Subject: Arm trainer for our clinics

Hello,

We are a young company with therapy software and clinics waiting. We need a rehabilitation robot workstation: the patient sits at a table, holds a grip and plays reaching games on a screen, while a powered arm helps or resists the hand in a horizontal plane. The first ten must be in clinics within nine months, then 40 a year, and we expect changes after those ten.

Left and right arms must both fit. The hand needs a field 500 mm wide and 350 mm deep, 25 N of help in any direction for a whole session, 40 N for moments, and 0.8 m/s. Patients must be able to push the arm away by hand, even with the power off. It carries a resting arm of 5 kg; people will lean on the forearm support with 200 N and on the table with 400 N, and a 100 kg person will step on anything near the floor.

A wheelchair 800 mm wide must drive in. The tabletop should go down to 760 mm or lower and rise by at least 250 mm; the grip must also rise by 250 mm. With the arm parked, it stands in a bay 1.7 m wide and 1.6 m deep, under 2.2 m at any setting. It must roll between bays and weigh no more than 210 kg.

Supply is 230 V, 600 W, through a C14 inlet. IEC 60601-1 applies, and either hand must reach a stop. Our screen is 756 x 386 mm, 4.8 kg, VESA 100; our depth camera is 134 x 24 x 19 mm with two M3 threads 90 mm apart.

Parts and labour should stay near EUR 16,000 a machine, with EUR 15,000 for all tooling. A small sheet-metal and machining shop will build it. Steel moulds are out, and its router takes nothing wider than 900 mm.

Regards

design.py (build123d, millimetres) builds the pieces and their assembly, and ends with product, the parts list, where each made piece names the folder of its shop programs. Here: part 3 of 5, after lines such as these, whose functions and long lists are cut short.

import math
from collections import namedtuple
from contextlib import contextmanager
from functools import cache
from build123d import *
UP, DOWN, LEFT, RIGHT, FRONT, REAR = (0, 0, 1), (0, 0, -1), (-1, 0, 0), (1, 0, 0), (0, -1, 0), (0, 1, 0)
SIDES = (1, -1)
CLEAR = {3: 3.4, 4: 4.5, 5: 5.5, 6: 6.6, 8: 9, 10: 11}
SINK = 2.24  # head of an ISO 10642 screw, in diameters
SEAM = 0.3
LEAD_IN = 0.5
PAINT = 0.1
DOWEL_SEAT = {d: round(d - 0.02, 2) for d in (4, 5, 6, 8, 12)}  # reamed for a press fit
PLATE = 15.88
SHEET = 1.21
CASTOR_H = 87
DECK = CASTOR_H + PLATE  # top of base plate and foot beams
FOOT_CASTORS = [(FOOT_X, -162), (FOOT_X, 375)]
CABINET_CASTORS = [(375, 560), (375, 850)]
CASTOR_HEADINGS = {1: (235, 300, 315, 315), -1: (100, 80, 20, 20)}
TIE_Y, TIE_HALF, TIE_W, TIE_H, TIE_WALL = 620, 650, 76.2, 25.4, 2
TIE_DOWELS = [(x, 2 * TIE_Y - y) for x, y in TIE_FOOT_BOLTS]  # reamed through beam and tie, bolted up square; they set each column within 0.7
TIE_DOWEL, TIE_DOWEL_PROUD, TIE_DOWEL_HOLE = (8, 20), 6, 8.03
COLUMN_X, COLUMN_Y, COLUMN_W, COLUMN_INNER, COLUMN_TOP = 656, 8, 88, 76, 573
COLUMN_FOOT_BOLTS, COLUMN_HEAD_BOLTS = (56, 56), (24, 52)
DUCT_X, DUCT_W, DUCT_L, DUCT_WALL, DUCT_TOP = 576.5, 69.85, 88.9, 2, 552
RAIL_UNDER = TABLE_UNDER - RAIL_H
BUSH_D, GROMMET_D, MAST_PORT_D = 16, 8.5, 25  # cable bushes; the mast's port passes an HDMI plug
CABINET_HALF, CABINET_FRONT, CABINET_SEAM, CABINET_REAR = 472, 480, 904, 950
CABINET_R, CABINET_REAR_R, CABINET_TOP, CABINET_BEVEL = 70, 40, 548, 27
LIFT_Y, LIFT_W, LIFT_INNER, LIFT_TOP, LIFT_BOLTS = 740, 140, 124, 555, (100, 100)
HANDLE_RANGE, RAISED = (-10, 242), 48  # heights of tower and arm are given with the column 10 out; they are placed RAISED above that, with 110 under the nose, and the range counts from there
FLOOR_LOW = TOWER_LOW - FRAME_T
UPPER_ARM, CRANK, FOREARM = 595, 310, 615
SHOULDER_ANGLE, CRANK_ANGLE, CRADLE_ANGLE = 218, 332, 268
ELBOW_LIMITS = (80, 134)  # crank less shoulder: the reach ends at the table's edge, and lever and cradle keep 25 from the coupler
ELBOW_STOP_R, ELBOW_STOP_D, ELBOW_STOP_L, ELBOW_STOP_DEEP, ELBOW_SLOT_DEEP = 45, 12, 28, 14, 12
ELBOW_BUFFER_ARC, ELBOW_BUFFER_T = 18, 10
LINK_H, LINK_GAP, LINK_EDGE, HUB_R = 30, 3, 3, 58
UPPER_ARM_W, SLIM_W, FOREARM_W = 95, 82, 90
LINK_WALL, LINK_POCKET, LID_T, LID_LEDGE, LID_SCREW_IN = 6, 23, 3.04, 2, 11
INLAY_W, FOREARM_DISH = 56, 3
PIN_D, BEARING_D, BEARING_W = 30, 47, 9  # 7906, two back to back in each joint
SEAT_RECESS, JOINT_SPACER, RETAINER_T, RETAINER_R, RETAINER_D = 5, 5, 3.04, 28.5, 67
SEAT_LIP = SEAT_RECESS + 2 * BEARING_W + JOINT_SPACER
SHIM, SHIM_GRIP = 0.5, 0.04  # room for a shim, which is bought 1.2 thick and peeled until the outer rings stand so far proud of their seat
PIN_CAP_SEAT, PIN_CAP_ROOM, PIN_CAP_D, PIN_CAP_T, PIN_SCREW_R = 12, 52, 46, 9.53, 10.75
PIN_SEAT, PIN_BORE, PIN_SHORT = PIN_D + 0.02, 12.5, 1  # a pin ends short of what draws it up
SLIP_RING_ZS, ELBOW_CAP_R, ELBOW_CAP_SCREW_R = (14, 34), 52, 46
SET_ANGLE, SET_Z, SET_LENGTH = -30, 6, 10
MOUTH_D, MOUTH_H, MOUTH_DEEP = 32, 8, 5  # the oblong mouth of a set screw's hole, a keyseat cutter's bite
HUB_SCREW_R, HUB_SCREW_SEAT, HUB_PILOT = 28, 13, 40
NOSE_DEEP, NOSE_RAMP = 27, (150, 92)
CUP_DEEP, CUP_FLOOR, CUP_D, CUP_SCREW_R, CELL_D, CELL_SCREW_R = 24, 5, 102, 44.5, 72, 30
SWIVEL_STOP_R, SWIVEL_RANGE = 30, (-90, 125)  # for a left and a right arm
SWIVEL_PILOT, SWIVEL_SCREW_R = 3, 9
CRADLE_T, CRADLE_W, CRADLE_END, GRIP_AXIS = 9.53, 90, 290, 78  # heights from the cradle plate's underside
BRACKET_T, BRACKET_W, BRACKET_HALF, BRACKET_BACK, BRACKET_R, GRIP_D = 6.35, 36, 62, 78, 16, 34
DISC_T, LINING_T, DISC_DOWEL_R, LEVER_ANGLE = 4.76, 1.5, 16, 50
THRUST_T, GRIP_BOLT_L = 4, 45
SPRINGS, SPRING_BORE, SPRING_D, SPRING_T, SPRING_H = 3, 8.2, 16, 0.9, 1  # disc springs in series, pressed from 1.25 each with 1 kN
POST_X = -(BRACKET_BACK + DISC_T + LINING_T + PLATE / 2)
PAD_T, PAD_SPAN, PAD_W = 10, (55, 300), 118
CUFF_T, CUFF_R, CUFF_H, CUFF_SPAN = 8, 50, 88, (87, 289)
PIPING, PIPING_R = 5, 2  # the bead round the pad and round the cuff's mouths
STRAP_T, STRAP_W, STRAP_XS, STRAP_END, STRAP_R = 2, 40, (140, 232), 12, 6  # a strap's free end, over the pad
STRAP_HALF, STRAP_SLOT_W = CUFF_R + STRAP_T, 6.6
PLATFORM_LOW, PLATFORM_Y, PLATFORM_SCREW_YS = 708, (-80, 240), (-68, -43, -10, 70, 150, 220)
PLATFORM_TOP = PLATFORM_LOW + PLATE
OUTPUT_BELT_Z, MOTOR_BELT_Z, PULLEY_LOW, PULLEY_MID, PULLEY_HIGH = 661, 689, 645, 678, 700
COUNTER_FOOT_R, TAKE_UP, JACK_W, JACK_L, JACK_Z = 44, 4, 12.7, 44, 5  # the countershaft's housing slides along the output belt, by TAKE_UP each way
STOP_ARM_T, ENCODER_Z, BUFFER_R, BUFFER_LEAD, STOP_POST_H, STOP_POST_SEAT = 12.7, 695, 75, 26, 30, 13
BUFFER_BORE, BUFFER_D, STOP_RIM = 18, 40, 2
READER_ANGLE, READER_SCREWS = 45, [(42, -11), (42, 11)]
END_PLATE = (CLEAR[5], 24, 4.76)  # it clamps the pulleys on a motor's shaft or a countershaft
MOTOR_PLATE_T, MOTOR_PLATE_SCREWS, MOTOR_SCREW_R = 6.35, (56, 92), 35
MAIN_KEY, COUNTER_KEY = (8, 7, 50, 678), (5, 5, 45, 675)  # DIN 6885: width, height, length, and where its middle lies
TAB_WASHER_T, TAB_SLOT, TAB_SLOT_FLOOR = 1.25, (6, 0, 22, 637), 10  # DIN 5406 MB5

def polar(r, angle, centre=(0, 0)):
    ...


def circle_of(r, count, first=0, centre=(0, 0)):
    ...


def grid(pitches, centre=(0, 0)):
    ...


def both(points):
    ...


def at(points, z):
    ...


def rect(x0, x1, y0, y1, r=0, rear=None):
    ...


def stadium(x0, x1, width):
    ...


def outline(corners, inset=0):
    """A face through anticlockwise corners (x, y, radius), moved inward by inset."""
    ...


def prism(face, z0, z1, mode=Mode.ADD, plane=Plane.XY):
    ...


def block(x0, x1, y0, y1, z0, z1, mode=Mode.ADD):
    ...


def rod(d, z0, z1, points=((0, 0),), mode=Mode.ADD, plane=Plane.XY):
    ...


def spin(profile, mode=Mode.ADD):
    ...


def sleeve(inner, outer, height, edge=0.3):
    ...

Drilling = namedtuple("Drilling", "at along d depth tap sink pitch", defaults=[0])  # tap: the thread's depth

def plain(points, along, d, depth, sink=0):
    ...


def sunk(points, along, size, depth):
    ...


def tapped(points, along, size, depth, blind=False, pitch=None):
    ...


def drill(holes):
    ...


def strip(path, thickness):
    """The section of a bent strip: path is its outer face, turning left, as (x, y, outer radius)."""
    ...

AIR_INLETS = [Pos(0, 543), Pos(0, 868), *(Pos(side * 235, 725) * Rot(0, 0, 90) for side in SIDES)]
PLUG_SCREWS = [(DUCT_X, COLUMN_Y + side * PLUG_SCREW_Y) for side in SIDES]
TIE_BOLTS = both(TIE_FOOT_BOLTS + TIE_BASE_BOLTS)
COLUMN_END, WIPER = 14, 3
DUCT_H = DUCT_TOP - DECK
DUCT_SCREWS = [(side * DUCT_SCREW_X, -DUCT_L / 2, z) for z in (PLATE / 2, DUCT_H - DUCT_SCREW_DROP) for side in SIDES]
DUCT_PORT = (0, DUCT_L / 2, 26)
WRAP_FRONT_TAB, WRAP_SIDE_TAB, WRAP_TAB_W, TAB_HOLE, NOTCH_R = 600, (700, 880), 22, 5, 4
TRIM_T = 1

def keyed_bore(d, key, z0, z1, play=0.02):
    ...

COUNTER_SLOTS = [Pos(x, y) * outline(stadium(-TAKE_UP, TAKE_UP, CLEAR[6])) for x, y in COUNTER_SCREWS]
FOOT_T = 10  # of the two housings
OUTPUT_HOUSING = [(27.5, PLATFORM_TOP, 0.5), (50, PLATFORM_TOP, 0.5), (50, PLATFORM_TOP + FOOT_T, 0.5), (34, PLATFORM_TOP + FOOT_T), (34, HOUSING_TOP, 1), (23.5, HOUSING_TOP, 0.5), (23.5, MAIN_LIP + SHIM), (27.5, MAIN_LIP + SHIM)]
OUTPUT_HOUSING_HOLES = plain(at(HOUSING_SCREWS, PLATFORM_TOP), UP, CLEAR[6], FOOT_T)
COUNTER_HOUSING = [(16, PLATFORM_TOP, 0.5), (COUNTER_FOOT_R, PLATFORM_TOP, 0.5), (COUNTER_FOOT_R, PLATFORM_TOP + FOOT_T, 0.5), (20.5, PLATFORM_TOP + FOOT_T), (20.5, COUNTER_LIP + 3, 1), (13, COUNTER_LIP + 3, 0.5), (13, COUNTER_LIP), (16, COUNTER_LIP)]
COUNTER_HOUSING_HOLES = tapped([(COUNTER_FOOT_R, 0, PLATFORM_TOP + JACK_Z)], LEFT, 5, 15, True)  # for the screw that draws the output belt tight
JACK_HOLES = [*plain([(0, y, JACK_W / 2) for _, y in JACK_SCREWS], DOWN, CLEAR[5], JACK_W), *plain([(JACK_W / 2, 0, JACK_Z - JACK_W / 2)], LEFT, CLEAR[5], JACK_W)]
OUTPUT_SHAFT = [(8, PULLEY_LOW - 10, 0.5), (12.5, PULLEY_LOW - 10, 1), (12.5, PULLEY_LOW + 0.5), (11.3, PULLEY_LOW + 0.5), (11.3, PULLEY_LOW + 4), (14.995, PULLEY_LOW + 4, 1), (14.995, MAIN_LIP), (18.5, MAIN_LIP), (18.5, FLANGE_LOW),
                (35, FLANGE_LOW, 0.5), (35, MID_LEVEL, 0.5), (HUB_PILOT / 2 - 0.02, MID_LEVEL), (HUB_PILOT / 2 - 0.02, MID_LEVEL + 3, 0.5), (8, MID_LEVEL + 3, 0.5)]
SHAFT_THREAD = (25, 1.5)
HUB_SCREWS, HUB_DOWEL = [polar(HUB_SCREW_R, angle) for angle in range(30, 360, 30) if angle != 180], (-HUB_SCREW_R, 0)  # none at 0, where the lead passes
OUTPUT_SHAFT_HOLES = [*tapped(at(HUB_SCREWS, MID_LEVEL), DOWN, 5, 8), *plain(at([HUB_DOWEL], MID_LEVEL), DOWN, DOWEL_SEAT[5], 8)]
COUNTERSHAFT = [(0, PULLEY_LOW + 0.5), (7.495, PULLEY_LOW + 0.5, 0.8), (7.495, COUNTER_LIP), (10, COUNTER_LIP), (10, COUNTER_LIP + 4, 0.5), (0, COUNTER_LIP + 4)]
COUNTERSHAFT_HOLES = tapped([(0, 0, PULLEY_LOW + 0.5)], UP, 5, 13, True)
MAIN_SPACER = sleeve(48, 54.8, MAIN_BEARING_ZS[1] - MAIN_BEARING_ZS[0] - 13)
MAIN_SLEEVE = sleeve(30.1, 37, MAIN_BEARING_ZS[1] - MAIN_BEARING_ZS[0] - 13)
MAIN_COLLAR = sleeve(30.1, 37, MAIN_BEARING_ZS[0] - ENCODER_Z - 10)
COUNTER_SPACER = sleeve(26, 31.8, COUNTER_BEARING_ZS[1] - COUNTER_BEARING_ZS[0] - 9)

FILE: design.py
COUNTER_COLLAR = sleeve(15.1, 20, PLATFORM_TOP - PULLEY_HIGH)


def turned(profile, holes=()):
    with BuildPart() as piece:
        spin(profile)
        drill(holes)
    return piece.part


def make_output_housing():
    return turned(OUTPUT_HOUSING, OUTPUT_HOUSING_HOLES)


def make_counter_housing():
    with BuildPart() as housing:
        spin(COUNTER_HOUSING)
        for slot in COUNTER_SLOTS:
            prism(slot, PLATFORM_TOP, PLATFORM_TOP + FOOT_T, Mode.SUBTRACT)
        drill(COUNTER_HOUSING_HOLES)
    return housing.part


def make_jack_block():
    with BuildPart() as jack:
        Box(JACK_W, JACK_L, JACK_W)
        drill(JACK_HOLES)
    return jack.part


def make_main_spacer():
    return turned(MAIN_SPACER)


def make_main_sleeve():
    return turned(MAIN_SLEEVE)


def make_main_collar():
    return turned(MAIN_COLLAR)


def make_counter_spacer():
    return turned(COUNTER_SPACER)


def make_counter_collar():
    return turned(COUNTER_COLLAR)


def key_seat(key):
    """A key's outline, across the shaft and along it."""
    return outline(rect(-key[0] / 2, key[0] / 2, key[3] - key[2] / 2, key[3] + key[2] / 2, key[0] / 2))


MAIN_KEY_FLOOR, COUNTER_KEY_FLOOR = 11, 4.5


def make_output_shaft():
    with BuildPart() as shaft:
        spin(OUTPUT_SHAFT)
        prism(key_seat(MAIN_KEY), MAIN_KEY_FLOOR, 20, Mode.SUBTRACT, Plane.YZ)
        prism(key_seat(TAB_SLOT), TAB_SLOT_FLOOR, 20, Mode.SUBTRACT, Plane.YZ)
        drill(OUTPUT_SHAFT_HOLES)
    return shaft.part


def make_countershaft():
    with BuildPart() as shaft:
        spin(COUNTERSHAFT)
        prism(key_seat(COUNTER_KEY), COUNTER_KEY_FLOOR, 9, Mode.SUBTRACT, Plane.YZ)
        drill(COUNTERSHAFT_HOLES)
    return shaft.part


def make_key(key, floor):
    with BuildPart() as piece:
        prism(key_seat(key), floor, floor + key[1], plane=Plane.YZ)
    return piece.part


def make_stop_arm():
    with BuildPart() as arm:
        with BuildSketch():
            Circle(25)
            add(outline([(0, -20), (BUFFER_R + 9, -8, 5), (BUFFER_R + 9, 8, 5), (0, 20)]))
        extrude(amount=STOP_ARM_T)
        keyed_bore(30, MAIN_KEY[0], 0, STOP_ARM_T, 0.3)
    return arm.part


# The rim that keeps the buffer on lies below the stop arm, which meets only urethane
STOP_POST = [(7, 0, 0.5), (12, 0, 0.5), (12, STOP_RIM), (BUFFER_BORE / 2, STOP_RIM), (BUFFER_BORE / 2, STOP_POST_H, 0.5), (4.25, STOP_POST_H, 0.3), (4.25, STOP_POST_SEAT), (7, STOP_POST_SEAT)]


def make_stop_post():
    return turned(STOP_POST)


def make_stop_buffer():
    return turned(sleeve(BUFFER_BORE, BUFFER_D, STOP_POST_H - STOP_RIM, 0.5))


def make_encoder_ring():
    with BuildPart() as ring:
        spin(sleeve(30, 64, 10))
        keyed_bore(30, MAIN_KEY[0], 0, 10)
    return ring.part


def make_encoder_reader():
    with BuildPart() as reader:
        prism(outline(rect(29, 50, -17, 17, 2)), -12, 0)
        rod(64.8, -12, 0, mode=Mode.SUBTRACT)
        rod(CLEAR[4], -12, 0, READER_SCREWS, Mode.SUBTRACT)
    return reader.part


def make_end_plate():
    return make_ring(*END_PLATE)


def make_locknut(d, outer):
    with BuildPart() as nut:
        spin([(d / 2, 0), (outer / 2, 0, 1), (outer / 2, 7, 1), (d / 2, 7)])
        with Locations((0, 0, 3.5)), PolarLocations(outer / 2, 4):
            Box(4, 5, 7, mode=Mode.SUBTRACT)
    return nut.part


def make_tab_washer():  # one tooth is bent into a slot of the tightened nut; drawn flat
    with BuildPart() as washer:
        with BuildSketch():
            Circle(16)
            with PolarLocations(18, 13):
                Rectangle(6, 4.5)
            Circle(SHAFT_THREAD[0] / 2 + 0.05, mode=Mode.SUBTRACT)
            add(outline(rect(TAB_SLOT_FLOOR + 0.5, 14, -2.5, 2.5)))
        extrude(amount=TAB_WASHER_T)
    return washer.part


MOTOR_SCREWS = circle_of(MOTOR_SCREW_R, 4, 45)  # 60 mm servo flange, pilot 50
MOTOR_PLATE_HOLES = tapped(at(MOTOR_SCREWS, 0), DOWN, 5, MOTOR_PLATE_T)
MOTOR_H = 118


def make_motor_plate():
    with BuildPart() as plate:
        with BuildSketch():
            RectangleRounded(88, 114, 8)
            Circle(25.15, mode=Mode.SUBTRACT)
            with Locations(*grid(MOTOR_PLATE_SCREWS)):
                SlotOverall(14, CLEAR[6], mode=Mode.SUBTRACT)  # to tension the motor belt
        extrude(amount=-MOTOR_PLATE_T)
        drill(MOTOR_PLATE_HOLES)
    return plate.part


def make_servo_motor():
    with BuildPart() as motor:
        prism(outline(rect(-30, 30, -30, 30, 3)), 0, MOTOR_H)
        with Locations((0, 0, 8)), GridLocations(52, 52, 2, 2):
            Box(13, 13, MOTOR_H, align=(Align.CENTER, Align.CENTER, Align.MIN), mode=Mode.SUBTRACT)
        rod(50, -3, 0)
        for z in (52, 92):
            block(-10, 10, 30, 42, z, z + 20)  # keyed sockets for power and encoder
        rod(17.1, -3, 100, mode=Mode.SUBTRACT)
        rod(33, 14, 78, mode=Mode.SUBTRACT)
        rod(CLEAR[5], 0, 8, MOTOR_SCREWS, Mode.SUBTRACT)
    return motor.part


MOTOR_TIP = PULLEY_MID - PLATFORM_LOW + 0.5


def make_servo_rotor():
    with BuildPart() as rotor:
        spin([(0, MOTOR_TIP), (7, MOTOR_TIP, 0.5), (7, PULLEY_HIGH - PLATFORM_LOW), (8.5, PULLEY_HIGH - PLATFORM_LOW), (8.5, 14.1), (16, 14.1), (16, 77.9), (8.5, 77.9), (8.5, 99), (0, 99)])
        prism(key_seat((5, 5, 18, -19)), 5, 9, plane=Plane.YZ)
        rod(5, MOTOR_TIP, MOTOR_TIP + 13, mode=Mode.SUBTRACT)
    return rotor.part


# ---------------------------------------------------------------- links

def link_plan(length, width, hub=0):
    with BuildSketch() as plan:
        with Locations((length / 2, 0)):
            SlotCenterToCenter(length, width)
        if hub:
            with Locations((0, 0), (length, 0)):
                Circle(hub)
            fillet([v for v in plan.vertices() if abs(abs(v.Y) - width / 2) < 0.01], 14)
    return plan.face()


def pocket_plan(x0, x1, width, lobes, island=None):
    """A link's hollow, with a lobe on each side for each pair of lid screws, and an island round a bearing seat."""
    half, near, far = width / 2 - LINK_WALL, [], []
    for x in lobes:
        near += [(x - 6, -half, 6), (x - 6, 10 - half, 4), (x + 6, 10 - half, 4), (x + 6, -half, 6)]
        far += [(x - 6, half, 6), (x - 6, half - 10, 4), (x + 6, half - 10, 4), (x + 6, half, 6)]
    if island:
        k = sum(p[0] < island for p in near)
        near[k:k] = [(island - 38, -half, 6), (island - 38, half - 12.5, 22), (island + 38, half - 12.5, 22), (island + 38, -half, 6)]
    return [(x0, -half, 6), *near, (x1, -half, 6), (x1, half, 6), *far[::-1], (x0, half, 6)]


Link = namedtuple("Link", "length width hub span lobes seats pins inlay")
LINKS = {
    "upper arm": Link(UPPER_ARM, UPPER_ARM_W, HUB_R, (64, UPPER_ARM - 60), (90, 298, 506), (), (UPPER_ARM,), (92, UPPER_ARM)),
    "crank": Link(CRANK, SLIM_W, 0, (48, CRANK - 36), (74, CRANK - 62), (), (CRANK,), (110, CRANK)),
    "coupler": Link(UPPER_ARM, SLIM_W, 0, (44, UPPER_ARM - 36), (70, 298, 532), (0,), (UPPER_ARM,), (76, UPPER_ARM)),
    "forearm": Link(FOREARM, FOREARM_W, HUB_R, (54, FOREARM - 60), (84, CRANK - 62, 460), (0, CRANK), (), None),
}
SEAT_STEPS = [(RETAINER_D + 0.6, SEAT_RECESS), (BEARING_D, SEAT_LIP + SHIM), (BEARING_D - 5, LINK_H)]  # diameter and depth
RETAINER_SCREWS = circle_of(RETAINER_R, 3, 30)
CUP_SCREWS, NOSE_SCREWS = circle_of(CUP_SCREW_R, 4, 45), circle_of(CUP_SCREW_R, 2, 90)
FOREARM_DISHES = [stadium(98, CRANK - 76, INLAY_W), stadium(CRANK + 76, FOREARM - 92, INLAY_W)]
FOREARM_CABLE_WAY, CABLE_WAY_DEEP = stadium(36, 62, 12.5), 9
UPPER_ARM_CABLE_WAYS = [stadium(0, 78, 12.5), stadium(UPPER_ARM - 74, UPPER_ARM, 12.5)]
HUB_SINK_D, HUB_BORE, HUB_DOWEL_D, PILOT_DEEP, DOWEL_DEEP, CUP_SPIGOT = 9.5, 16, 5.1, 3.5, 8, 2
NOSE_BORE, CUP_SEAT = CELL_D + 3, CUP_D + 0.1
SPACER_SET = (205, SEAT_RECESS + BEARING_W + JOINT_SPACER / 2)  # angle and height of the set screw on a joint's outer spacer
ELBOW_CAP_SCREWS = circle_of(ELBOW_CAP_SCREW_R, 2, 90)
ELBOW_STOP_ANGLE = 230
ELBOW_STOP = polar(ELBOW_STOP_R, ELBOW_STOP_ANGLE, (UPPER_ARM, 0))


def arc_slot(r, start, end, pin):
    """The slot in which a stop pin runs from one angle to the other, with 0.3 of play at each side."""
    spare = math.degrees(0.3 / r)
    with BuildSketch() as slot:
        SlotArc(Edge.make_circle(r, start_angle=start + spare, end_angle=end - spare), pin + 0.6)
    return slot.face()


ELBOW_STOP_SPAN = 2 * math.degrees(math.asin(ELBOW_STOP_D / 2 / ELBOW_STOP_R))
ELBOW_BUFFERS = [ELBOW_STOP_ANGLE - ELBOW_LIMITS[0] + ELBOW_STOP_SPAN, ELBOW_STOP_ANGLE - ELBOW_LIMITS[1] - ELBOW_STOP_SPAN - ELBOW_BUFFER_ARC]  # where each begins, in the forearm


def elbow_slot():
    return arc_slot(ELBOW_STOP_R, ELBOW_BUFFERS[1], ELBOW_BUFFERS[0] + ELBOW_BUFFER_ARC, ELBOW_STOP_D)


def make_elbow_buffer():  # 90 Shore A, at each end of the elbow's slot
    with BuildPart() as buffer:
        with BuildSketch():
            SlotArc(Edge.make_circle(ELBOW_STOP_R, start_angle=0, end_angle=ELBOW_BUFFER_ARC), ELBOW_STOP_D)
        extrude(amount=ELBOW_BUFFER_T)
    return buffer.part


def link_pocket(name):
    link = LINKS[name]
    return pocket_plan(*link.span, link.width, link.lobes, CRANK if name == "forearm" else None)


def lid_plan(link):
    half = link.width / 2 - LINK_WALL + LID_LEDGE
    return rect(link.span[0] - LID_LEDGE, link.span[1] + LID_LEDGE, -half, half, 8)


def lid_screws(link):
    return [(x, side * (link.width / 2 - LID_SCREW_IN)) for x in link.lobes for side in SIDES]


def set_screws(link):
    """Each radial set screw: the joint's x, its angle and height, and the radius that its tip bears on."""
    return [(x, SET_ANGLE, SET_Z, PIN_D / 2) for x in link.pins] + [(0, *SPACER_SET, BEARING_D / 2 - 0.1) for _ in link.seats[:1]]


def mouths(link, clear=-MOUTH_DEEP):
    """The middle of the cutter at each set screw's mouth, when it is that far clear of the hub."""
    return [(*polar((link.hub or link.width / 2) + MOUTH_D / 2 + clear, angle, (x, 0)), z) for x, angle, z, _ in set_screws(link)]

def link_holes(name):
    """Those drilled from below, and those drilled from the side."""
    link = LINKS[name]
    below = tapped(at(lid_screws(link), LID_T), UP, 3, 7, True)
    for x in link.seats:
        below += tapped([(x + a, b, SEAT_RECESS) for a, b in RETAINER_SCREWS], UP, 3, 7, True)
    if name == "upper arm":
        below += plain(at([ELBOW_STOP], 0), UP, DOWEL_SEAT[ELBOW_STOP_D], ELBOW_STOP_DEEP)
    if name == "forearm":
        below += tapped([(FOREARM + a, b, CUP_SPIGOT) for a, b in CUP_SCREWS], UP, 5, 11, True) + tapped(at(ELBOW_CAP_SCREWS, 0), UP, 3, 7, True)
    side, rim = [], link.hub or link.width / 2
    for x, angle, z, tip in set_screws(link):
        start, inward = tip + SET_LENGTH + 3, (*polar(-1, angle), 0)
        side += plain([(*polar(rim, angle, (x, 0)), z)], inward, 7, rim - start) if rim - start > MOUTH_DEEP else []
        side += tapped([(*polar(start, angle, (x, 0)), z)], inward, 6, SET_LENGTH + 4)
    return below, side


def lead_ins(name):
    """The chamfered mouths of a link's bearing seats, pin bores and pilot."""
    link = LINKS[name]
    bores = [((x, 0, SEAT_RECESS), UP, SEAT_STEPS[1][0]) for x in link.seats] + [((x, 0, 0), UP, PIN_SEAT) for x in link.pins]
    bores += {"upper arm": [((0, 0, 0), UP, HUB_PILOT)], "crank": [((0, 0, LINK_H), DOWN, HUB_PILOT)]}.get(name, [])
    return [Drilling(spot, along, d, 1, 0, d + 2 * LEAD_IN) for spot, along, d in bores]


def link_body(name):
    link = LINKS[name]
    with BuildPart() as body:
        prism(link_plan(link.length, link.width, link.hub), 0, LINK_H)
        fillet(body.edges().group_by(Axis.Z)[0] + body.edges().group_by(Axis.Z)[-1], LINK_EDGE)
        prism(outline(lid_plan(link)), 0, LID_T, Mode.SUBTRACT)
        prism(outline(link_pocket(name)), 0, LINK_POCKET, Mode.SUBTRACT)
        if link.inlay:
            prism(outline(stadium(*link.inlay, INLAY_W)), LINK_H - SHEET, LINK_H, Mode.SUBTRACT)
        for x in link.seats:
            for d, deep in SEAT_STEPS:
                rod(d, 0, deep, [(x, 0)], Mode.SUBTRACT)
        for x in link.pins:
            rod(PIN_SEAT, 0, LINK_H, [(x, 0)], Mode.SUBTRACT)
            rod(PIN_CAP_ROOM, PIN_CAP_SEAT, LINK_H, [(x, 0)], Mode.SUBTRACT)
        for x, y, z in mouths(link):
            rod(MOUTH_D, z - MOUTH_H / 2, z + MOUTH_H / 2, [(x, y)], Mode.SUBTRACT)
        drill(lead_ins(name))
    return body.part


def drive_hub(face, way):
    """Pilot, dowel hole and ten screws, for the output flange that lies on that face."""
    along = (0, 0, way)
    drill([*plain([(0, 0, face)], along, HUB_PILOT, PILOT_DEEP), *plain([(0, 0, face)], along, HUB_BORE, LINK_H), *plain(at([HUB_DOWEL], face), along, HUB_DOWEL_D, DOWEL_DEEP),
           *plain(at(HUB_SCREWS, face), along, CLEAR[5], LINK_H), *plain(at(HUB_SCREWS, LINK_H - face), (0, 0, -way), HUB_SINK_D, LINK_H - HUB_SCREW_SEAT)])


def make_upper_arm():
    with BuildPart() as arm:
        add(link_body("upper arm"))
        drive_hub(0, 1)
        for way in UPPER_ARM_CABLE_WAYS:
            prism(outline(way), PIN_CAP_SEAT, LINK_H, Mode.SUBTRACT)
        drill(sum(link_holes("upper arm"), []))
    return arm.part


def make_crank():
    with BuildPart() as crank:
        add(link_body("crank"))
        drive_hub(LINK_H, -1)
        drill(sum(link_holes("crank"), []))
    return crank.part


def make_coupler():
    with BuildPart() as coupler:
        add(link_body("coupler"))
        drill(sum(link_holes("coupler"), []))
    return coupler.part


def make_forearm():
    slot = elbow_slot()
    with BuildPart() as arm:
        add(link_body("forearm"))
        for dish in FOREARM_DISHES:
            prism(outline(dish), LINK_H - FOREARM_DISH, LINK_H, Mode.SUBTRACT)
        prism(outline(FOREARM_CABLE_WAY), 0, CABLE_WAY_DEEP, Mode.SUBTRACT)
        prism(slot, LINK_H - ELBOW_SLOT_DEEP, LINK_H, Mode.SUBTRACT)
        rod(NOSE_BORE, 0, LINK_H, [(FOREARM, 0)], Mode.SUBTRACT)  # the swivel housing touches only the load cell
        rod(CUP_SEAT, 0, CUP_SPIGOT, [(FOREARM, 0)], Mode.SUBTRACT)
        drill(sum(link_holes("forearm"), []))
    return arm.part


LID_PORT_X = FOREARM - 76


def make_lid(name):  # bonded in with epoxy over the lead that lies in the link, it closes the link to a box against twist
    link = LINKS[name]
    with BuildPart() as lid:
        prism(outline(lid_plan(link), 0.2), 0, LID_T)
        rod(CLEAR[3], 0, LID_T, lid_screws(link), Mode.SUBTRACT)
        if name == "forearm":
            rod(RETAINER_D + 1, 0, LID_T, [(CRANK, 0)], Mode.SUBTRACT)
            rod(GROMMET_D, 0, LID_T, [(LID_PORT_X, 0)], Mode.SUBTRACT)
    return lid.part


def make_inlay(name):
    with BuildPart() as inlay:
        prism(outline(stadium(*LINKS[name].inlay, INLAY_W), 0.5), LINK_H - SHEET, LINK_H)
    return inlay.part


UPPER_MEMBER = LINK_H + LINK_GAP  # heights in a joint are taken from its lower member's underside
PIN_R, SHOULDER_R = PIN_D / 2, PIN_D / 2 + 3
PIN_HEAD = [(SHOULDER_R, SEAT_RECESS - 3, 0.5), (SHOULDER_R, SEAT_RECESS), (PIN_R, SEAT_RECESS)]
PIN_TOP, SWIVEL_TOP = UPPER_MEMBER + PIN_CAP_SEAT - PIN_SHORT, UPPER_MEMBER + SWIVEL_PILOT - PIN_SHORT
PIN_SCREWS, SWIVEL_SCREWS = circle_of(PIN_SCREW_R, 4, 45), circle_of(SWIVEL_SCREW_R, 3, 60)  # off the axis, so that no pin can spin with them
JOINT_PIN = [(PIN_BORE / 2, SEAT_RECESS - 3, 1), *PIN_HEAD, (PIN_R, PIN_TOP, 0.5), (PIN_BORE / 2, PIN_TOP, 0.5)]
JOINT_PIN_HOLES = tapped(at(PIN_SCREWS, PIN_TOP), DOWN, 5, 15, True)
PIN_CAP_HOLES = plain(at(PIN_SCREWS, PIN_CAP_T), DOWN, CLEAR[5], PIN_CAP_T)
SWIVEL_PIN = [(0, SEAT_RECESS - 3), *PIN_HEAD, (PIN_R, SWIVEL_TOP, 0.5), (0, SWIVEL_TOP)]
SWIVEL_PIN_HOLES = tapped(at(SWIVEL_SCREWS, SWIVEL_TOP), DOWN, 6, 15, True)
INNER_SPACER, OUTER_SPACER = sleeve(PIN_D + 0.1, 2 * SHOULDER_R, JOINT_SPACER), sleeve(BEARING_D - 6, BEARING_D - 0.2, JOINT_SPACER)


def make_joint_pin():
    return turned(JOINT_PIN, JOINT_PIN_HOLES)


def make_pin_cap():  # its four screws at 8.5 N m draw the joint together with 34 kN
    with BuildPart() as cap:
        rod(PIN_CAP_D, 0, PIN_CAP_T)
        rod(GROMMET_D, 0, PIN_CAP_T, mode=Mode.SUBTRACT)
        drill(PIN_CAP_HOLES)
    return cap.part


def make_slip_ring():  # in the elbow's pin; its rotor turns with the forearm's lead and is not drawn
    r, (low, high) = PIN_BORE / 2 + 0.015, SLIP_RING_ZS
    return turned([(0, low), (r, low, 0.3), (r, high, 0.3), (0, high)])


def make_elbow_cap():  # covers the lead and its plug under the elbow
    with BuildPart() as cap:
        spin([(0, -6.5), (26, -6.5), (ELBOW_CAP_R, -2), (ELBOW_CAP_R, 0), (42, 0), (26, -4.3), (0, -4.3)])
        rod(6.5, -6.5, -2, ELBOW_CAP_SCREWS, Mode.SUBTRACT)
        drill(plain(at(ELBOW_CAP_SCREWS, 0), DOWN, CLEAR[3], 2))
    return cap.part


def make_swivel_pin():
    return turned(SWIVEL_PIN, SWIVEL_PIN_HOLES)


def make_inner_spacer():
    return turned(INNER_SPACER)


def make_outer_spacer():
    return turned(OUTER_SPACER)


def make_retainer():
    with BuildPart() as ring:
        rod(RETAINER_D, -RETAINER_T, 0)
        rod(BEARING_D - 5, -RETAINER_T, 0, mode=Mode.SUBTRACT)
        rod(CLEAR[3], -RETAINER_T, 0, RETAINER_SCREWS, Mode.SUBTRACT)
    return ring.part


# ---------------------------------------------------------------- load cell, cradle and grip

CELL_LOW = CUP_FLOOR - CUP_DEEP
CELL_TOP_SCREWS, CELL_FOOT_SCREWS = circle_of(CELL_SCREW_R, 4, 45), circle_of(20, 4, 45)
CELL_SCREW_SEAT, CELL_SINK_D = 21, 7.5
CUP = [(8, -CUP_DEEP, 0.5), (CUP_D / 2, -CUP_DEEP, 0.5), (CUP_D / 2, CUP_SPIGOT, 0.5), (CELL_D / 2 + 2, CUP_SPIGOT, 0.5), (CELL_D / 2 + 2, CELL_LOW), (8, CELL_LOW, 0.5)]
CUP_PORT_Z, CUP_PORT = -11, rect(-CUP_D / 2 - 8, 2 - CELL_D / 2, -16, 16, 6)  # open above and below, for finger and thumb on the plug's nut
CUP_HOLES = [
    *sunk(at(CUP_SCREWS, -CUP_DEEP), UP, 5, CUP_DEEP + CUP_SPIGOT),
    *sunk(at(CELL_FOOT_SCREWS, -CUP_DEEP), UP, 4, CUP_FLOOR),
    *tapped(at(NOSE_SCREWS, -CUP_DEEP), UP, 3, 7, True),
]


def make_load_cell_cup():
    with BuildPart() as cup:
        spin(CUP)
        prism(outline(CUP_PORT), -CUP_DEEP, CUP_SPIGOT, Mode.SUBTRACT)
        drill(CUP_HOLES)
    return cup.part


def make_load_cell():
    with BuildPart() as cell:
        spin([(0, CELL_LOW), (26, CELL_LOW), (26, CELL_LOW + 1), (CELL_D / 2, CELL_LOW + 1, 1), (CELL_D / 2, 0, 1), (0, 0)])
        rod(4, -12, 0, CELL_TOP_SCREWS, Mode.SUBTRACT)
        rod(4, CELL_LOW, CELL_LOW + 9, CELL_FOOT_SCREWS, Mode.SUBTRACT)
        drill(plain([(-CELL_D / 2, 0, CUP_PORT_Z)], RIGHT, 5, 5))  # keyed socket
    return cell.part


CELL_PLUG_L = 22


def make_cell_plug():
    return turned([(0, -4), (2.5, -4), (2.5, 0), (3.25, 0), (3.25, CELL_PLUG_L, 1), (0, CELL_PLUG_L)])


SWIVEL_HOUSING = [(BEARING_D / 2, 0, 0.5), (CELL_D / 2, 0, 0.5), (CELL_D / 2, LINK_H, 0.5), (SEAT_STEPS[2][0] / 2, LINK_H, 0.3), (SEAT_STEPS[2][0] / 2, SEAT_LIP + SHIM),
                  (BEARING_D / 2, SEAT_LIP + SHIM)]
SWIVEL_HOUSING_HOLES = plain(at(CELL_TOP_SCREWS, 0), UP, CLEAR[4], CELL_SCREW_SEAT)
STOP_SLOT_DEEP = 4


def stop_slot():
    return arc_slot(SWIVEL_STOP_R, *(CRADLE_ANGLE - CRANK_ANGLE + end for end in SWIVEL_RANGE), 6)


def make_swivel_housing():
    slot = stop_slot()
    with BuildPart() as housing:
        spin(SWIVEL_HOUSING)
        prism(slot, LINK_H - STOP_SLOT_DEEP, LINK_H, Mode.SUBTRACT)
        rod(CELL_SINK_D, CELL_SCREW_SEAT, LINK_H, CELL_TOP_SCREWS, Mode.SUBTRACT)
        drill(SWIVEL_HOUSING_HOLES)
    return housing.part


def make_nose_cover():
    def nose(inset):
        with BuildPart() as form:
            prism(Pos(-FOREARM, 0) * link_plan(FOREARM, FOREARM_W - 2 * inset, HUB_R - inset), inset - NOSE_DEEP, 0)
            prism(outline([(-NOSE_RAMP[1], -NOSE_DEEP, 20), (80, -NOSE_DEEP), (80, 10), (-NOSE_RAMP[0] - 20, 10)], inset), -70, 70, Mode.INTERSECT, Plane.XZ)
            block(6 - NOSE_RAMP[0], 80, -70, 70, -NOSE_DEEP, 0, Mode.INTERSECT)
        return form.part

    with BuildPart() as nose_cover:
        add(nose(0))
        add(nose(NOSE_DEEP - CUP_DEEP), mode=Mode.SUBTRACT)
        drill(plain(at(NOSE_SCREWS, -NOSE_DEEP), UP, CLEAR[3], 3))
    return nose_cover.part


POST_SCREWS = [(POST_X, side * 10) for side in SIDES]
STRAP_GROOVES = [rect(x - STRAP_W / 2 - 0.5, x + STRAP_W / 2 + 0.5, -STRAP_HALF, STRAP_HALF, 6) for x in STRAP_XS]  # the straps lie flush, clear of the forearm link
STRAP_SLOTS = [Pos(x, side * (STRAP_HALF + 0.2 - STRAP_SLOT_W / 2)) * outline(stadium(-STRAP_W / 2, STRAP_W / 2, STRAP_SLOT_W)) for x in STRAP_XS for side in SIDES]
CRADLE_HOLES = [*sunk(at(SWIVEL_SCREWS, CRADLE_T), DOWN, 6, CRADLE_T), *sunk(at(POST_SCREWS, 0), UP, 5, CRADLE_T), *plain([(SWIVEL_STOP_R, 0, 0)], UP, DOWEL_SEAT[6], CRADLE_T)]


def make_cradle_plate():
    edge = [(POST_X - PLATE / 2, 20, 3), (-62, 20, 12), (-34, CRADLE_W / 2, 30), (CUFF_SPAN[0], PAD_W / 2, 100), (CRADLE_END, PAD_W / 2, 34)]
    with BuildPart() as plate:
        prism(outline([(x, -y, r) for x, y, r in edge] + edge[::-1]), 0, CRADLE_T)
        for slot in STRAP_SLOTS:
            prism(slot, 0, CRADLE_T, Mode.SUBTRACT)
        for x0, x1 in ((70, 130), (185, 240)):
            prism(outline(stadium(x0, x1, 44)), 0, CRADLE_T, Mode.SUBTRACT)
        for groove in STRAP_GROOVES:
            prism(outline(groove), 0, STRAP_T, Mode.SUBTRACT)
        rod(PIN_SEAT, 0, SWIVEL_PILOT, mode=Mode.SUBTRACT)
        drill(CRADLE_HOLES)
    return plate.part


GRIP_POST_HOLES = [*plain([(POST_X - PLATE / 2, 0, GRIP_AXIS)], RIGHT, 8.1, PLATE), *tapped(at(POST_SCREWS, CRADLE_T), UP, 5, 13, True)]


def make_grip_post():
    with BuildPart() as post:
        with BuildSketch(Plane.YZ.offset(POST_X - PLATE / 2)):
            add(outline(rect(-18, 18, CRADLE_T, GRIP_AXIS)))
            with Locations((0, GRIP_AXIS)):
                Circle(25)
        extrude(amount=PLATE)
        drill(GRIP_POST_HOLES)
    return post.part


DISC_DOWELS = [(0, side * DISC_DOWEL_R) for side in SIDES]  # they carry the grip's twist from the bracket to the disc
FRICTION_DISC_HOLES = [*plain([(0, 0, DISC_T)], DOWN, CLEAR[8], DISC_T), *plain(at(DISC_DOWELS, DISC_T), DOWN, DOWEL_SEAT[4], DISC_T)]


def make_friction_disc():
    with BuildPart() as disc:
        with BuildSketch():
            Circle(24)
            with PolarLocations(25, 20):
                Circle(2.5, mode=Mode.SUBTRACT)
        extrude(amount=DISC_T)
        drill(FRICTION_DISC_HOLES)
    return disc.part


GRIP_BRACKET_HOLES = [h for side in SIDES for h in sunk([(0, 0, side * BRACKET_HALF)], (0, 0, -side), 6, BRACKET_T)] + plain([(-BRACKET_BACK, y, z) for y, z in DISC_DOWELS], RIGHT, 4.1, 4)
NECK_HOLE = rect(-4.3, 4.3, -4.3, 4.3, 0.5)  # for the square neck of a DIN 603 M8


def make_grip_bracket():
    tip, r = BRACKET_W / 2, BRACKET_R + BRACKET_T
    with BuildPart() as bracket:
        prism(strip([(tip, BRACKET_HALF), (-BRACKET_BACK, BRACKET_HALF, r), (-BRACKET_BACK, -BRACKET_HALF, r), (tip, -BRACKET_HALF)], BRACKET_T), -tip, tip, plane=Plane.XZ)
        prism(outline([(-100, -tip), (tip, -tip, tip), (tip, tip, tip), (-100, tip)]), -BRACKET_HALF, BRACKET_HALF, Mode.INTERSECT)
        prism(outline(NECK_HOLE), -BRACKET_BACK, BRACKET_T - BRACKET_BACK, Mode.SUBTRACT, Plane.YZ)
        drill(GRIP_BRACKET_HOLES)
    return bracket.part


def make_grip_bolt():
    with BuildPart() as bolt:
        spin([(0, -GRIP_BOLT_L), (4, -GRIP_BOLT_L, 0.8), (4, 0), (10, 0), (10, 1), (7.5, 3), (4, 4.2), (0, 4.5)])
        prism(outline(NECK_HOLE, 0.3), -5, 0)
    return bolt.part


GRIP_HALF = BRACKET_HALF - BRACKET_T
GRIP = [(0, -GRIP_HALF), (GRIP_D / 2, -GRIP_HALF, 1), (GRIP_D / 2, GRIP_HALF, 1), (0, GRIP_HALF)]
GRIP_HOLES = [h for side in SIDES for h in tapped([(0, 0, side * GRIP_HALF)], (0, 0, -side), 6, 16, True)]


def make_grip():
    return turned(GRIP, GRIP_HOLES)


def make_disc_spring():
    inner, outer, cone = SPRING_BORE / 2, SPRING_D / 2, SPRING_H - SPRING_T
    return turned([(inner, cone), (outer - 0.5, 0), (outer, 0), (outer, SPRING_T), (inner + 0.5, SPRING_H), (inner, SPRING_H)])


def make_clamp_lever():  # 3.5 of its thread is left for the bolt's tolerance and the lining's wear
    with BuildPart() as lever:
        spin([(0, 0), (6.75, 0), (6.75, 4.5), (9.25, 4.5), (9.25, 26, 2), (0, 26)])
        prism(outline([(0, 14), (63, 33, 2), (63, 39, 2), (0, 23)]), -4, 4, plane=Plane.XZ)
        rod(8, 0, 13, mode=Mode.SUBTRACT)
    return lever.part


CUFF_LOW = CRADLE_T + PAD_T
CUFF_TOP, CUFF_BEND = CUFF_LOW + CUFF_H, CUFF_R - 5
PAD_PLAN = rect(*PAD_SPAN, -PAD_W / 2, PAD_W / 2, 14)


# Pad and flaps are closed-cell foam with a washable vinyl skin, drawn as one material
def make_arm_pad():
    with BuildPart() as pad:
        prism(outline(PAD_PLAN), CRADLE_T, CUFF_LOW)
        for x in STRAP_XS:
            for y in (CUFF_R + STRAP_T / 2, -CUFF_R - STRAP_T / 2):
                prism(outline(rect(x - STRAP_W / 2 - 3, x + STRAP_W / 2 + 3, y - 3.75, y + 3.75, 3.75)), CRADLE_T, CUFF_LOW, Mode.SUBTRACT)
    return pad.part


def make_cuff():  # one of two soft flaps, which open to take the forearm
    with BuildPart() as cuff:
        prism(strip([(CUFF_R, CUFF_LOW), (CUFF_R, CUFF_TOP, CUFF_BEND), (SEAM, CUFF_TOP)], CUFF_T), *CUFF_SPAN, plane=Plane.YZ)
    return cuff.part


def make_pad_piping():
    with BuildPart() as piping:
        prism(outline(PAD_PLAN, -PIPING), CUFF_LOW - 8, CUFF_LOW)
        prism(outline(PAD_PLAN), CUFF_LOW - 8, CUFF_LOW, Mode.SUBTRACT)
        fillet(piping.edges().group_by(Axis.Z)[0] + piping.edges().group_by(Axis.Z)[-1], PIPING_R)
    return piping.part


def make_cuff_piping():
    with BuildPart() as piping:
        prism(strip([(CUFF_R + 1, CUFF_LOW), (CUFF_R + 1, CUFF_TOP + 1, CUFF_BEND + 1), (SEAM, CUFF_TOP + 1)], CUFF_T + 2), 0, PIPING, plane=Plane.YZ)
        fillet([edge for face in piping.faces().filter_by(Plane.YZ) for edge in face.edges() if abs(edge.length - CUFF_T - 2) > 0.1], PIPING_R)
    return piping.part


STRAP_TOP, STRAP_BEND, STRAP_LAP = CUFF_TOP + STRAP_T, CUFF_BEND + STRAP_T, STRAP_T + 0.1
STRAP = [(0, STRAP_TOP), (-STRAP_HALF, STRAP_TOP, STRAP_BEND), (-STRAP_HALF, 0, STRAP_R), (STRAP_HALF, 0, STRAP_R), (STRAP_HALF, STRAP_TOP + STRAP_LAP, STRAP_BEND),
         (-STRAP_HALF - STRAP_LAP, STRAP_TOP + STRAP_LAP, STRAP_BEND + STRAP_LAP), (-STRAP_HALF - STRAP_LAP, CUFF_LOW + STRAP_END)]


def make_strap():  # hooks on one face and loops on the other: it goes through plate and pad, round the arm, and closes on itself, over 110 on a slim arm and 65 on a large one
    with BuildPart() as strap:
        prism(strip(STRAP, STRAP_T), -STRAP_W / 2, STRAP_W / 2, plane=Plane.YZ)
    return strap.part


# ---------------------------------------------------------------- standard parts

def hexagon(across, z0, z1, mode=Mode.ADD):
    prism(outline(circle_of(across / math.sqrt(3), 6)), z0, z1, mode)


def make_screw(kind, d, length):
    head = {3: 5.5, 4: 7, 5: 8.5, 6: 10, 8: 13, 10: 16}.get(d)
    top, high = {
        "Cap screw": lambda: ([(d / 2, 0), (head / 2, 0), (head / 2, d, d / 10)], d),
        "Button screw": lambda: ([(d / 2, 0), (0.95 * d, 0), (0.95 * d, 0.1 * d), (0.75 * d, 0.38 * d), (0.45 * d, 0.55 * d)], 0.55 * d),
        "Sunk screw": lambda: ([(d / 2, (1 - SINK) * d / 2), (SINK * d / 2, 0)], 0),
        "Set screw": lambda: ([(d / 2, 0)], 0),
        "Tapping screw": lambda: ([(d / 2, 0), (0.95 * d, 0), (0.95 * d, 0.45 * d), (0.6 * d, 0.8 * d)], 0.8 * d),
    }[kind]()
    with BuildPart() as screw:
        spin([(0, -length), (d / 2, -length, d / 10), *top, (0, high)])
        hexagon(d * (0.8 if kind == "Cap screw" else 0.5 if kind == "Set screw" else 0.62), high - 0.4 * d, high, Mode.SUBTRACT)
    return screw.part


def make_standoff(d, length):
    with BuildPart() as standoff:
        hexagon({3: 5.5, 4: 7}[d], 0, length)
        rod(d, -6, 0)
        rod(d, length - 9, length, mode=Mode.SUBTRACT)
    return standoff.part


def make_ring(inner, outer, height):
    with BuildPart() as ring:
        rod(outer, 0, height)
        rod(inner, 0, height, mode=Mode.SUBTRACT)
    return ring.part


def make_race(bore, outer, width, inner):
    """One ring of a ball bearing."""
    # The balls are drawn as a bead round the inner ring
    pitch, ball = (bore + outer) / 4, (outer - bore) / 8
    with BuildPart() as race:
        rod(2 * pitch - 0.1 if inner else outer, 0, width)
        rod(bore if inner else 2 * pitch, 0, width, mode=Mode.SUBTRACT)
        with Locations((0, 0, width / 2)):
            Torus(pitch, ball - 0.02 * inner, mode=Mode.ADD if inner else Mode.SUBTRACT)
    return race.part


def make_bush(hole, bore, deep):
    return turned([(bore / 2, -deep), (hole / 2 + 0.3, -deep, 0.6), (hole / 2 + 0.3, 0), (hole / 2 + 2, 0), (hole / 2 + 2, 1.4, 0.6), (bore / 2, 1.4, 0.6)])


def make_nut(d, across, height):
    with BuildPart() as nut:
        hexagon(across, 0, height)
        spin([(d / 2, 0), (0.6 * across, 0, 0.1 * across), (0.6 * across, height, 0.1 * across), (d / 2, height)], Mode.INTERSECT)
    return nut.part


def make_dowel(d, length):
    return turned([(0, 0), (d / 2, 0, 0.4), (d / 2, length, 0.4), (0, length)])


def make_pull_dowel(d, length):  # its M4 thread faces out, for a puller
    return turned([(0, 0), (d / 2, 0, 0.3), (d / 2, length, 0.8), (0, length)], tapped([(0, 0, 0)], UP, 4, 6, True))


# ---------------------------------------------------------------- where each copy goes, and in which order
# Screws in shafts, pins, links and the cradle are set with medium thread locker.
# All M5 x 20 cap screws are of class 12.9; those in pin caps and hubs are set to 8.5 N m.

PLACES, BODIES, JOINS, ORDER, SCREWS, STANDOFFS = {}, {"frame": []}, [], [], {}, {}
benches = [ORDER]
HOME = Location()


def lifted(body):
    """How far a body is placed above the heights that its pieces are given in."""
    return Pos(0, 0, 0 if body in ("frame", "table") else RAISED)


def place(name, spots, body):
    names = []
    for spot in spots if isinstance(spots, list) else [spots]:
        PLACES.setdefault(name, []).append(lifted(body) * spot)
        names.append(f"{name}-{len(PLACES[name])}")
    BODIES.setdefault(body, []).extend(names)
    return names


def turn(way, frame):
    return [round(v, 4) for v in (frame * Pos(*way)).position - frame.position]


def fit(names, way=UP, travel=100, frame=HOME):
    benches[-1].append({"put": names, "from": turn(way, frame), "travel": travel})
    return names


def and_then(*moves):
    """The last step's way out goes on by further straight moves."""
    step = benches[-1][-1]
    travel = step.pop("travel")
    step["path"] = [[v * travel for v in step.pop("from")], *moves]


def put(name, spots, body, way=UP, travel=100, frame=HOME):
    return fit(place(name, [frame * s for s in (spots if isinstance(spots, list) else [spots])], body), way, travel, frame)


def lay(name, spots, body, how):
    names = place(name, spots, body)
    benches[-1].append({"put": names, "in_place": how})
    return names


def facing(point, way):
    return Plane(point, z_dir=way).location


def screw(kind, d, length, points, way, body, frame=HOME, travel=0):
    """Screws whose heads bear at points and look along way."""
    name = f"{kind} {'' if kind == 'Tapping screw' else 'M'}{d}x{length}"
    SCREWS[name] = kind, d, length
    return put(name, [facing(p, way) for p in points], body, way, travel or length + 2, frame)


def standoff(d, length, points, way, body, frame=HOME):
    name = f"Standoff M{d}x{length}"
    STANDOFFS[name] = d, length
    return put(name, [facing(p, way) for p in points], body, way, 8, frame)


def join(how, firsts, seconds):
    JOINS.extend([a, b, how] for a, b in zip(firsts, seconds * len(firsts) if len(seconds) == 1 else seconds))


@contextmanager
def bench(name, way=UP, travel=100, frame=HOME):
    """What is put inside is built aside, and then comes in as one."""
    benches.append([])
    yield
    steps = benches.pop()
    benches[-1].append({"group": name, "steps": steps})
    fit([f"@{name}"], way, travel, frame)


def bearing(name, z, inner_body, outer_body, frame, travel):
    spot = frame * Pos(0, 0, z)
    return fit(place(f"{name} inner ring", spot, inner_body) + place(f"{name} outer ring", spot, outer_body), DOWN, travel, frame)


def copies(name, piece):
    return [spot * piece for spot in PLACES[name]]


def flipped(side):
    """A flat piece for the left side is the right one, turned over."""
    return Pos(0, 0, CASTOR_H) if side > 0 else Pos(0, 0, DECK) * Rot(0, 180, 0)


def bevel(side, roof):
    """Where a trim lies on a roof's bevel: its x along the product's y, its y up the slope."""
    half, eave, top_half, top = roof
    slope = Vector(side * (top_half - half), 0, top - eave).normalized()
    plane = Plane((side * half, 0, eave), x_dir=REAR, z_dir=Vector(*REAR).cross(slope))
    return plane.offset(PAINT if side > 0 else -PAINT - TRIM_T).location


def lay_out_undercarriage():
    base = put("Base plate", Pos(0, 0, CASTOR_H), "frame")
    join("glue", put("Air screen", [Pos(0, 0, CASTOR_H) * spot for spot in AIR_INLETS], "frame", DOWN), base)
    for side, beam in zip(SIDES, put("Foot beam", [flipped(side) for side in SIDES], "frame")):
        join("press", put("Tie dowel", [Pos(side * x, y, DECK + TIE_DOWEL_PROUD - TIE_DOWEL[1]) for x, y in TIE_DOWELS], "frame", UP, 20), [beam])
    put("Rear tie", Pos(0, TIE_Y, DECK + TIE_H / 2), "frame")
    screw("Cap screw", 10, 16, at(TIE_BOLTS, DECK + TIE_WALL), UP, "frame")
    for side in SIDES:
        for (x, y), heading in zip(FOOT_CASTORS + CABINET_CASTORS, CASTOR_HEADINGS[side]):
            spot = Pos(side * x, y, CASTOR_H) * Rot(0, 0, heading)
            fit([place(f"Castor {part}", spot, "frame")[0] for part in ("body", "wheel", "pad", "thumb wheel")], DOWN, 20)
    for side in SIDES:
        x = side * COLUMN_X
        fit(place("Table column", Pos(x, COLUMN_Y, DECK), "frame") + place("Table column wiper", Pos(x, COLUMN_Y, COLUMN_TOP - WIPER), "frame") + place("Table column ram", Pos(x, COLUMN_Y, RAIL_UNDER), "table"))
        screw("Cap screw", 8, 25, at(grid(COLUMN_FOOT_BOLTS, (x, COLUMN_Y)), CASTOR_H), DOWN, "frame")
        duct = Pos(side * DUCT_X, COLUMN_Y, DECK)
        with bench(f"duct {side + 2}"):
            tube = put("Duct", HOME, "frame", frame=duct)
            join("press", put("Cable bush", facing(DUCT_PORT, REAR), "frame", REAR, 8, duct), tube)
            put("Duct plug", HOME, "frame", DOWN, 20, duct)
            put("Duct guide", Pos(0, 0, DUCT_H), "frame", UP, 22, duct)
            screw("Button screw", 4, 10, DUCT_SCREWS[:2], FRONT, "frame", duct)
            screw("Tapping screw", 3.5, 9.5, DUCT_SCREWS[2:], FRONT, "frame", duct)
        screw("Cap screw", 5, 30, [(side * x, y, CASTOR_H) for x, y in PLUG_SCREWS], DOWN, "frame")
    fit(place("Handle column", Pos(0, LIFT_Y, DECK), "frame") + place("Handle column ram", Pos(0, LIFT_Y, FLOOR_LOW), "tower"))
    screw("Cap screw", 8, 25, at(grid(LIFT_BOLTS, (0, LIFT_Y)), CASTOR_H), DOWN, "frame")


def earth_stud(spot):
    """On bare metal: the powder coat is masked round it."""
    screw("Button screw", 5, 10, [(0, 0, -SHEET)], DOWN, "frame", spot)
    put("Earth tag", HOME, "frame", frame=spot)
    put("Earth nut", Pos(0, 0, 0.8), "frame", frame=spot)


def flange_screws(length, points, z, way):
    """In the wrap's flanges: each comes down inside the wall."""
    for x, y in both(points):
        screw("Button screw", 4, length, [(x, y, z)], way, "frame")
        and_then((0, 50, 0) if y < CABINET_FRONT + WRAP_TAB_W else (math.copysign(50, -x), 0, 0), (0, 0, CABINET_TOP + 20 - z))
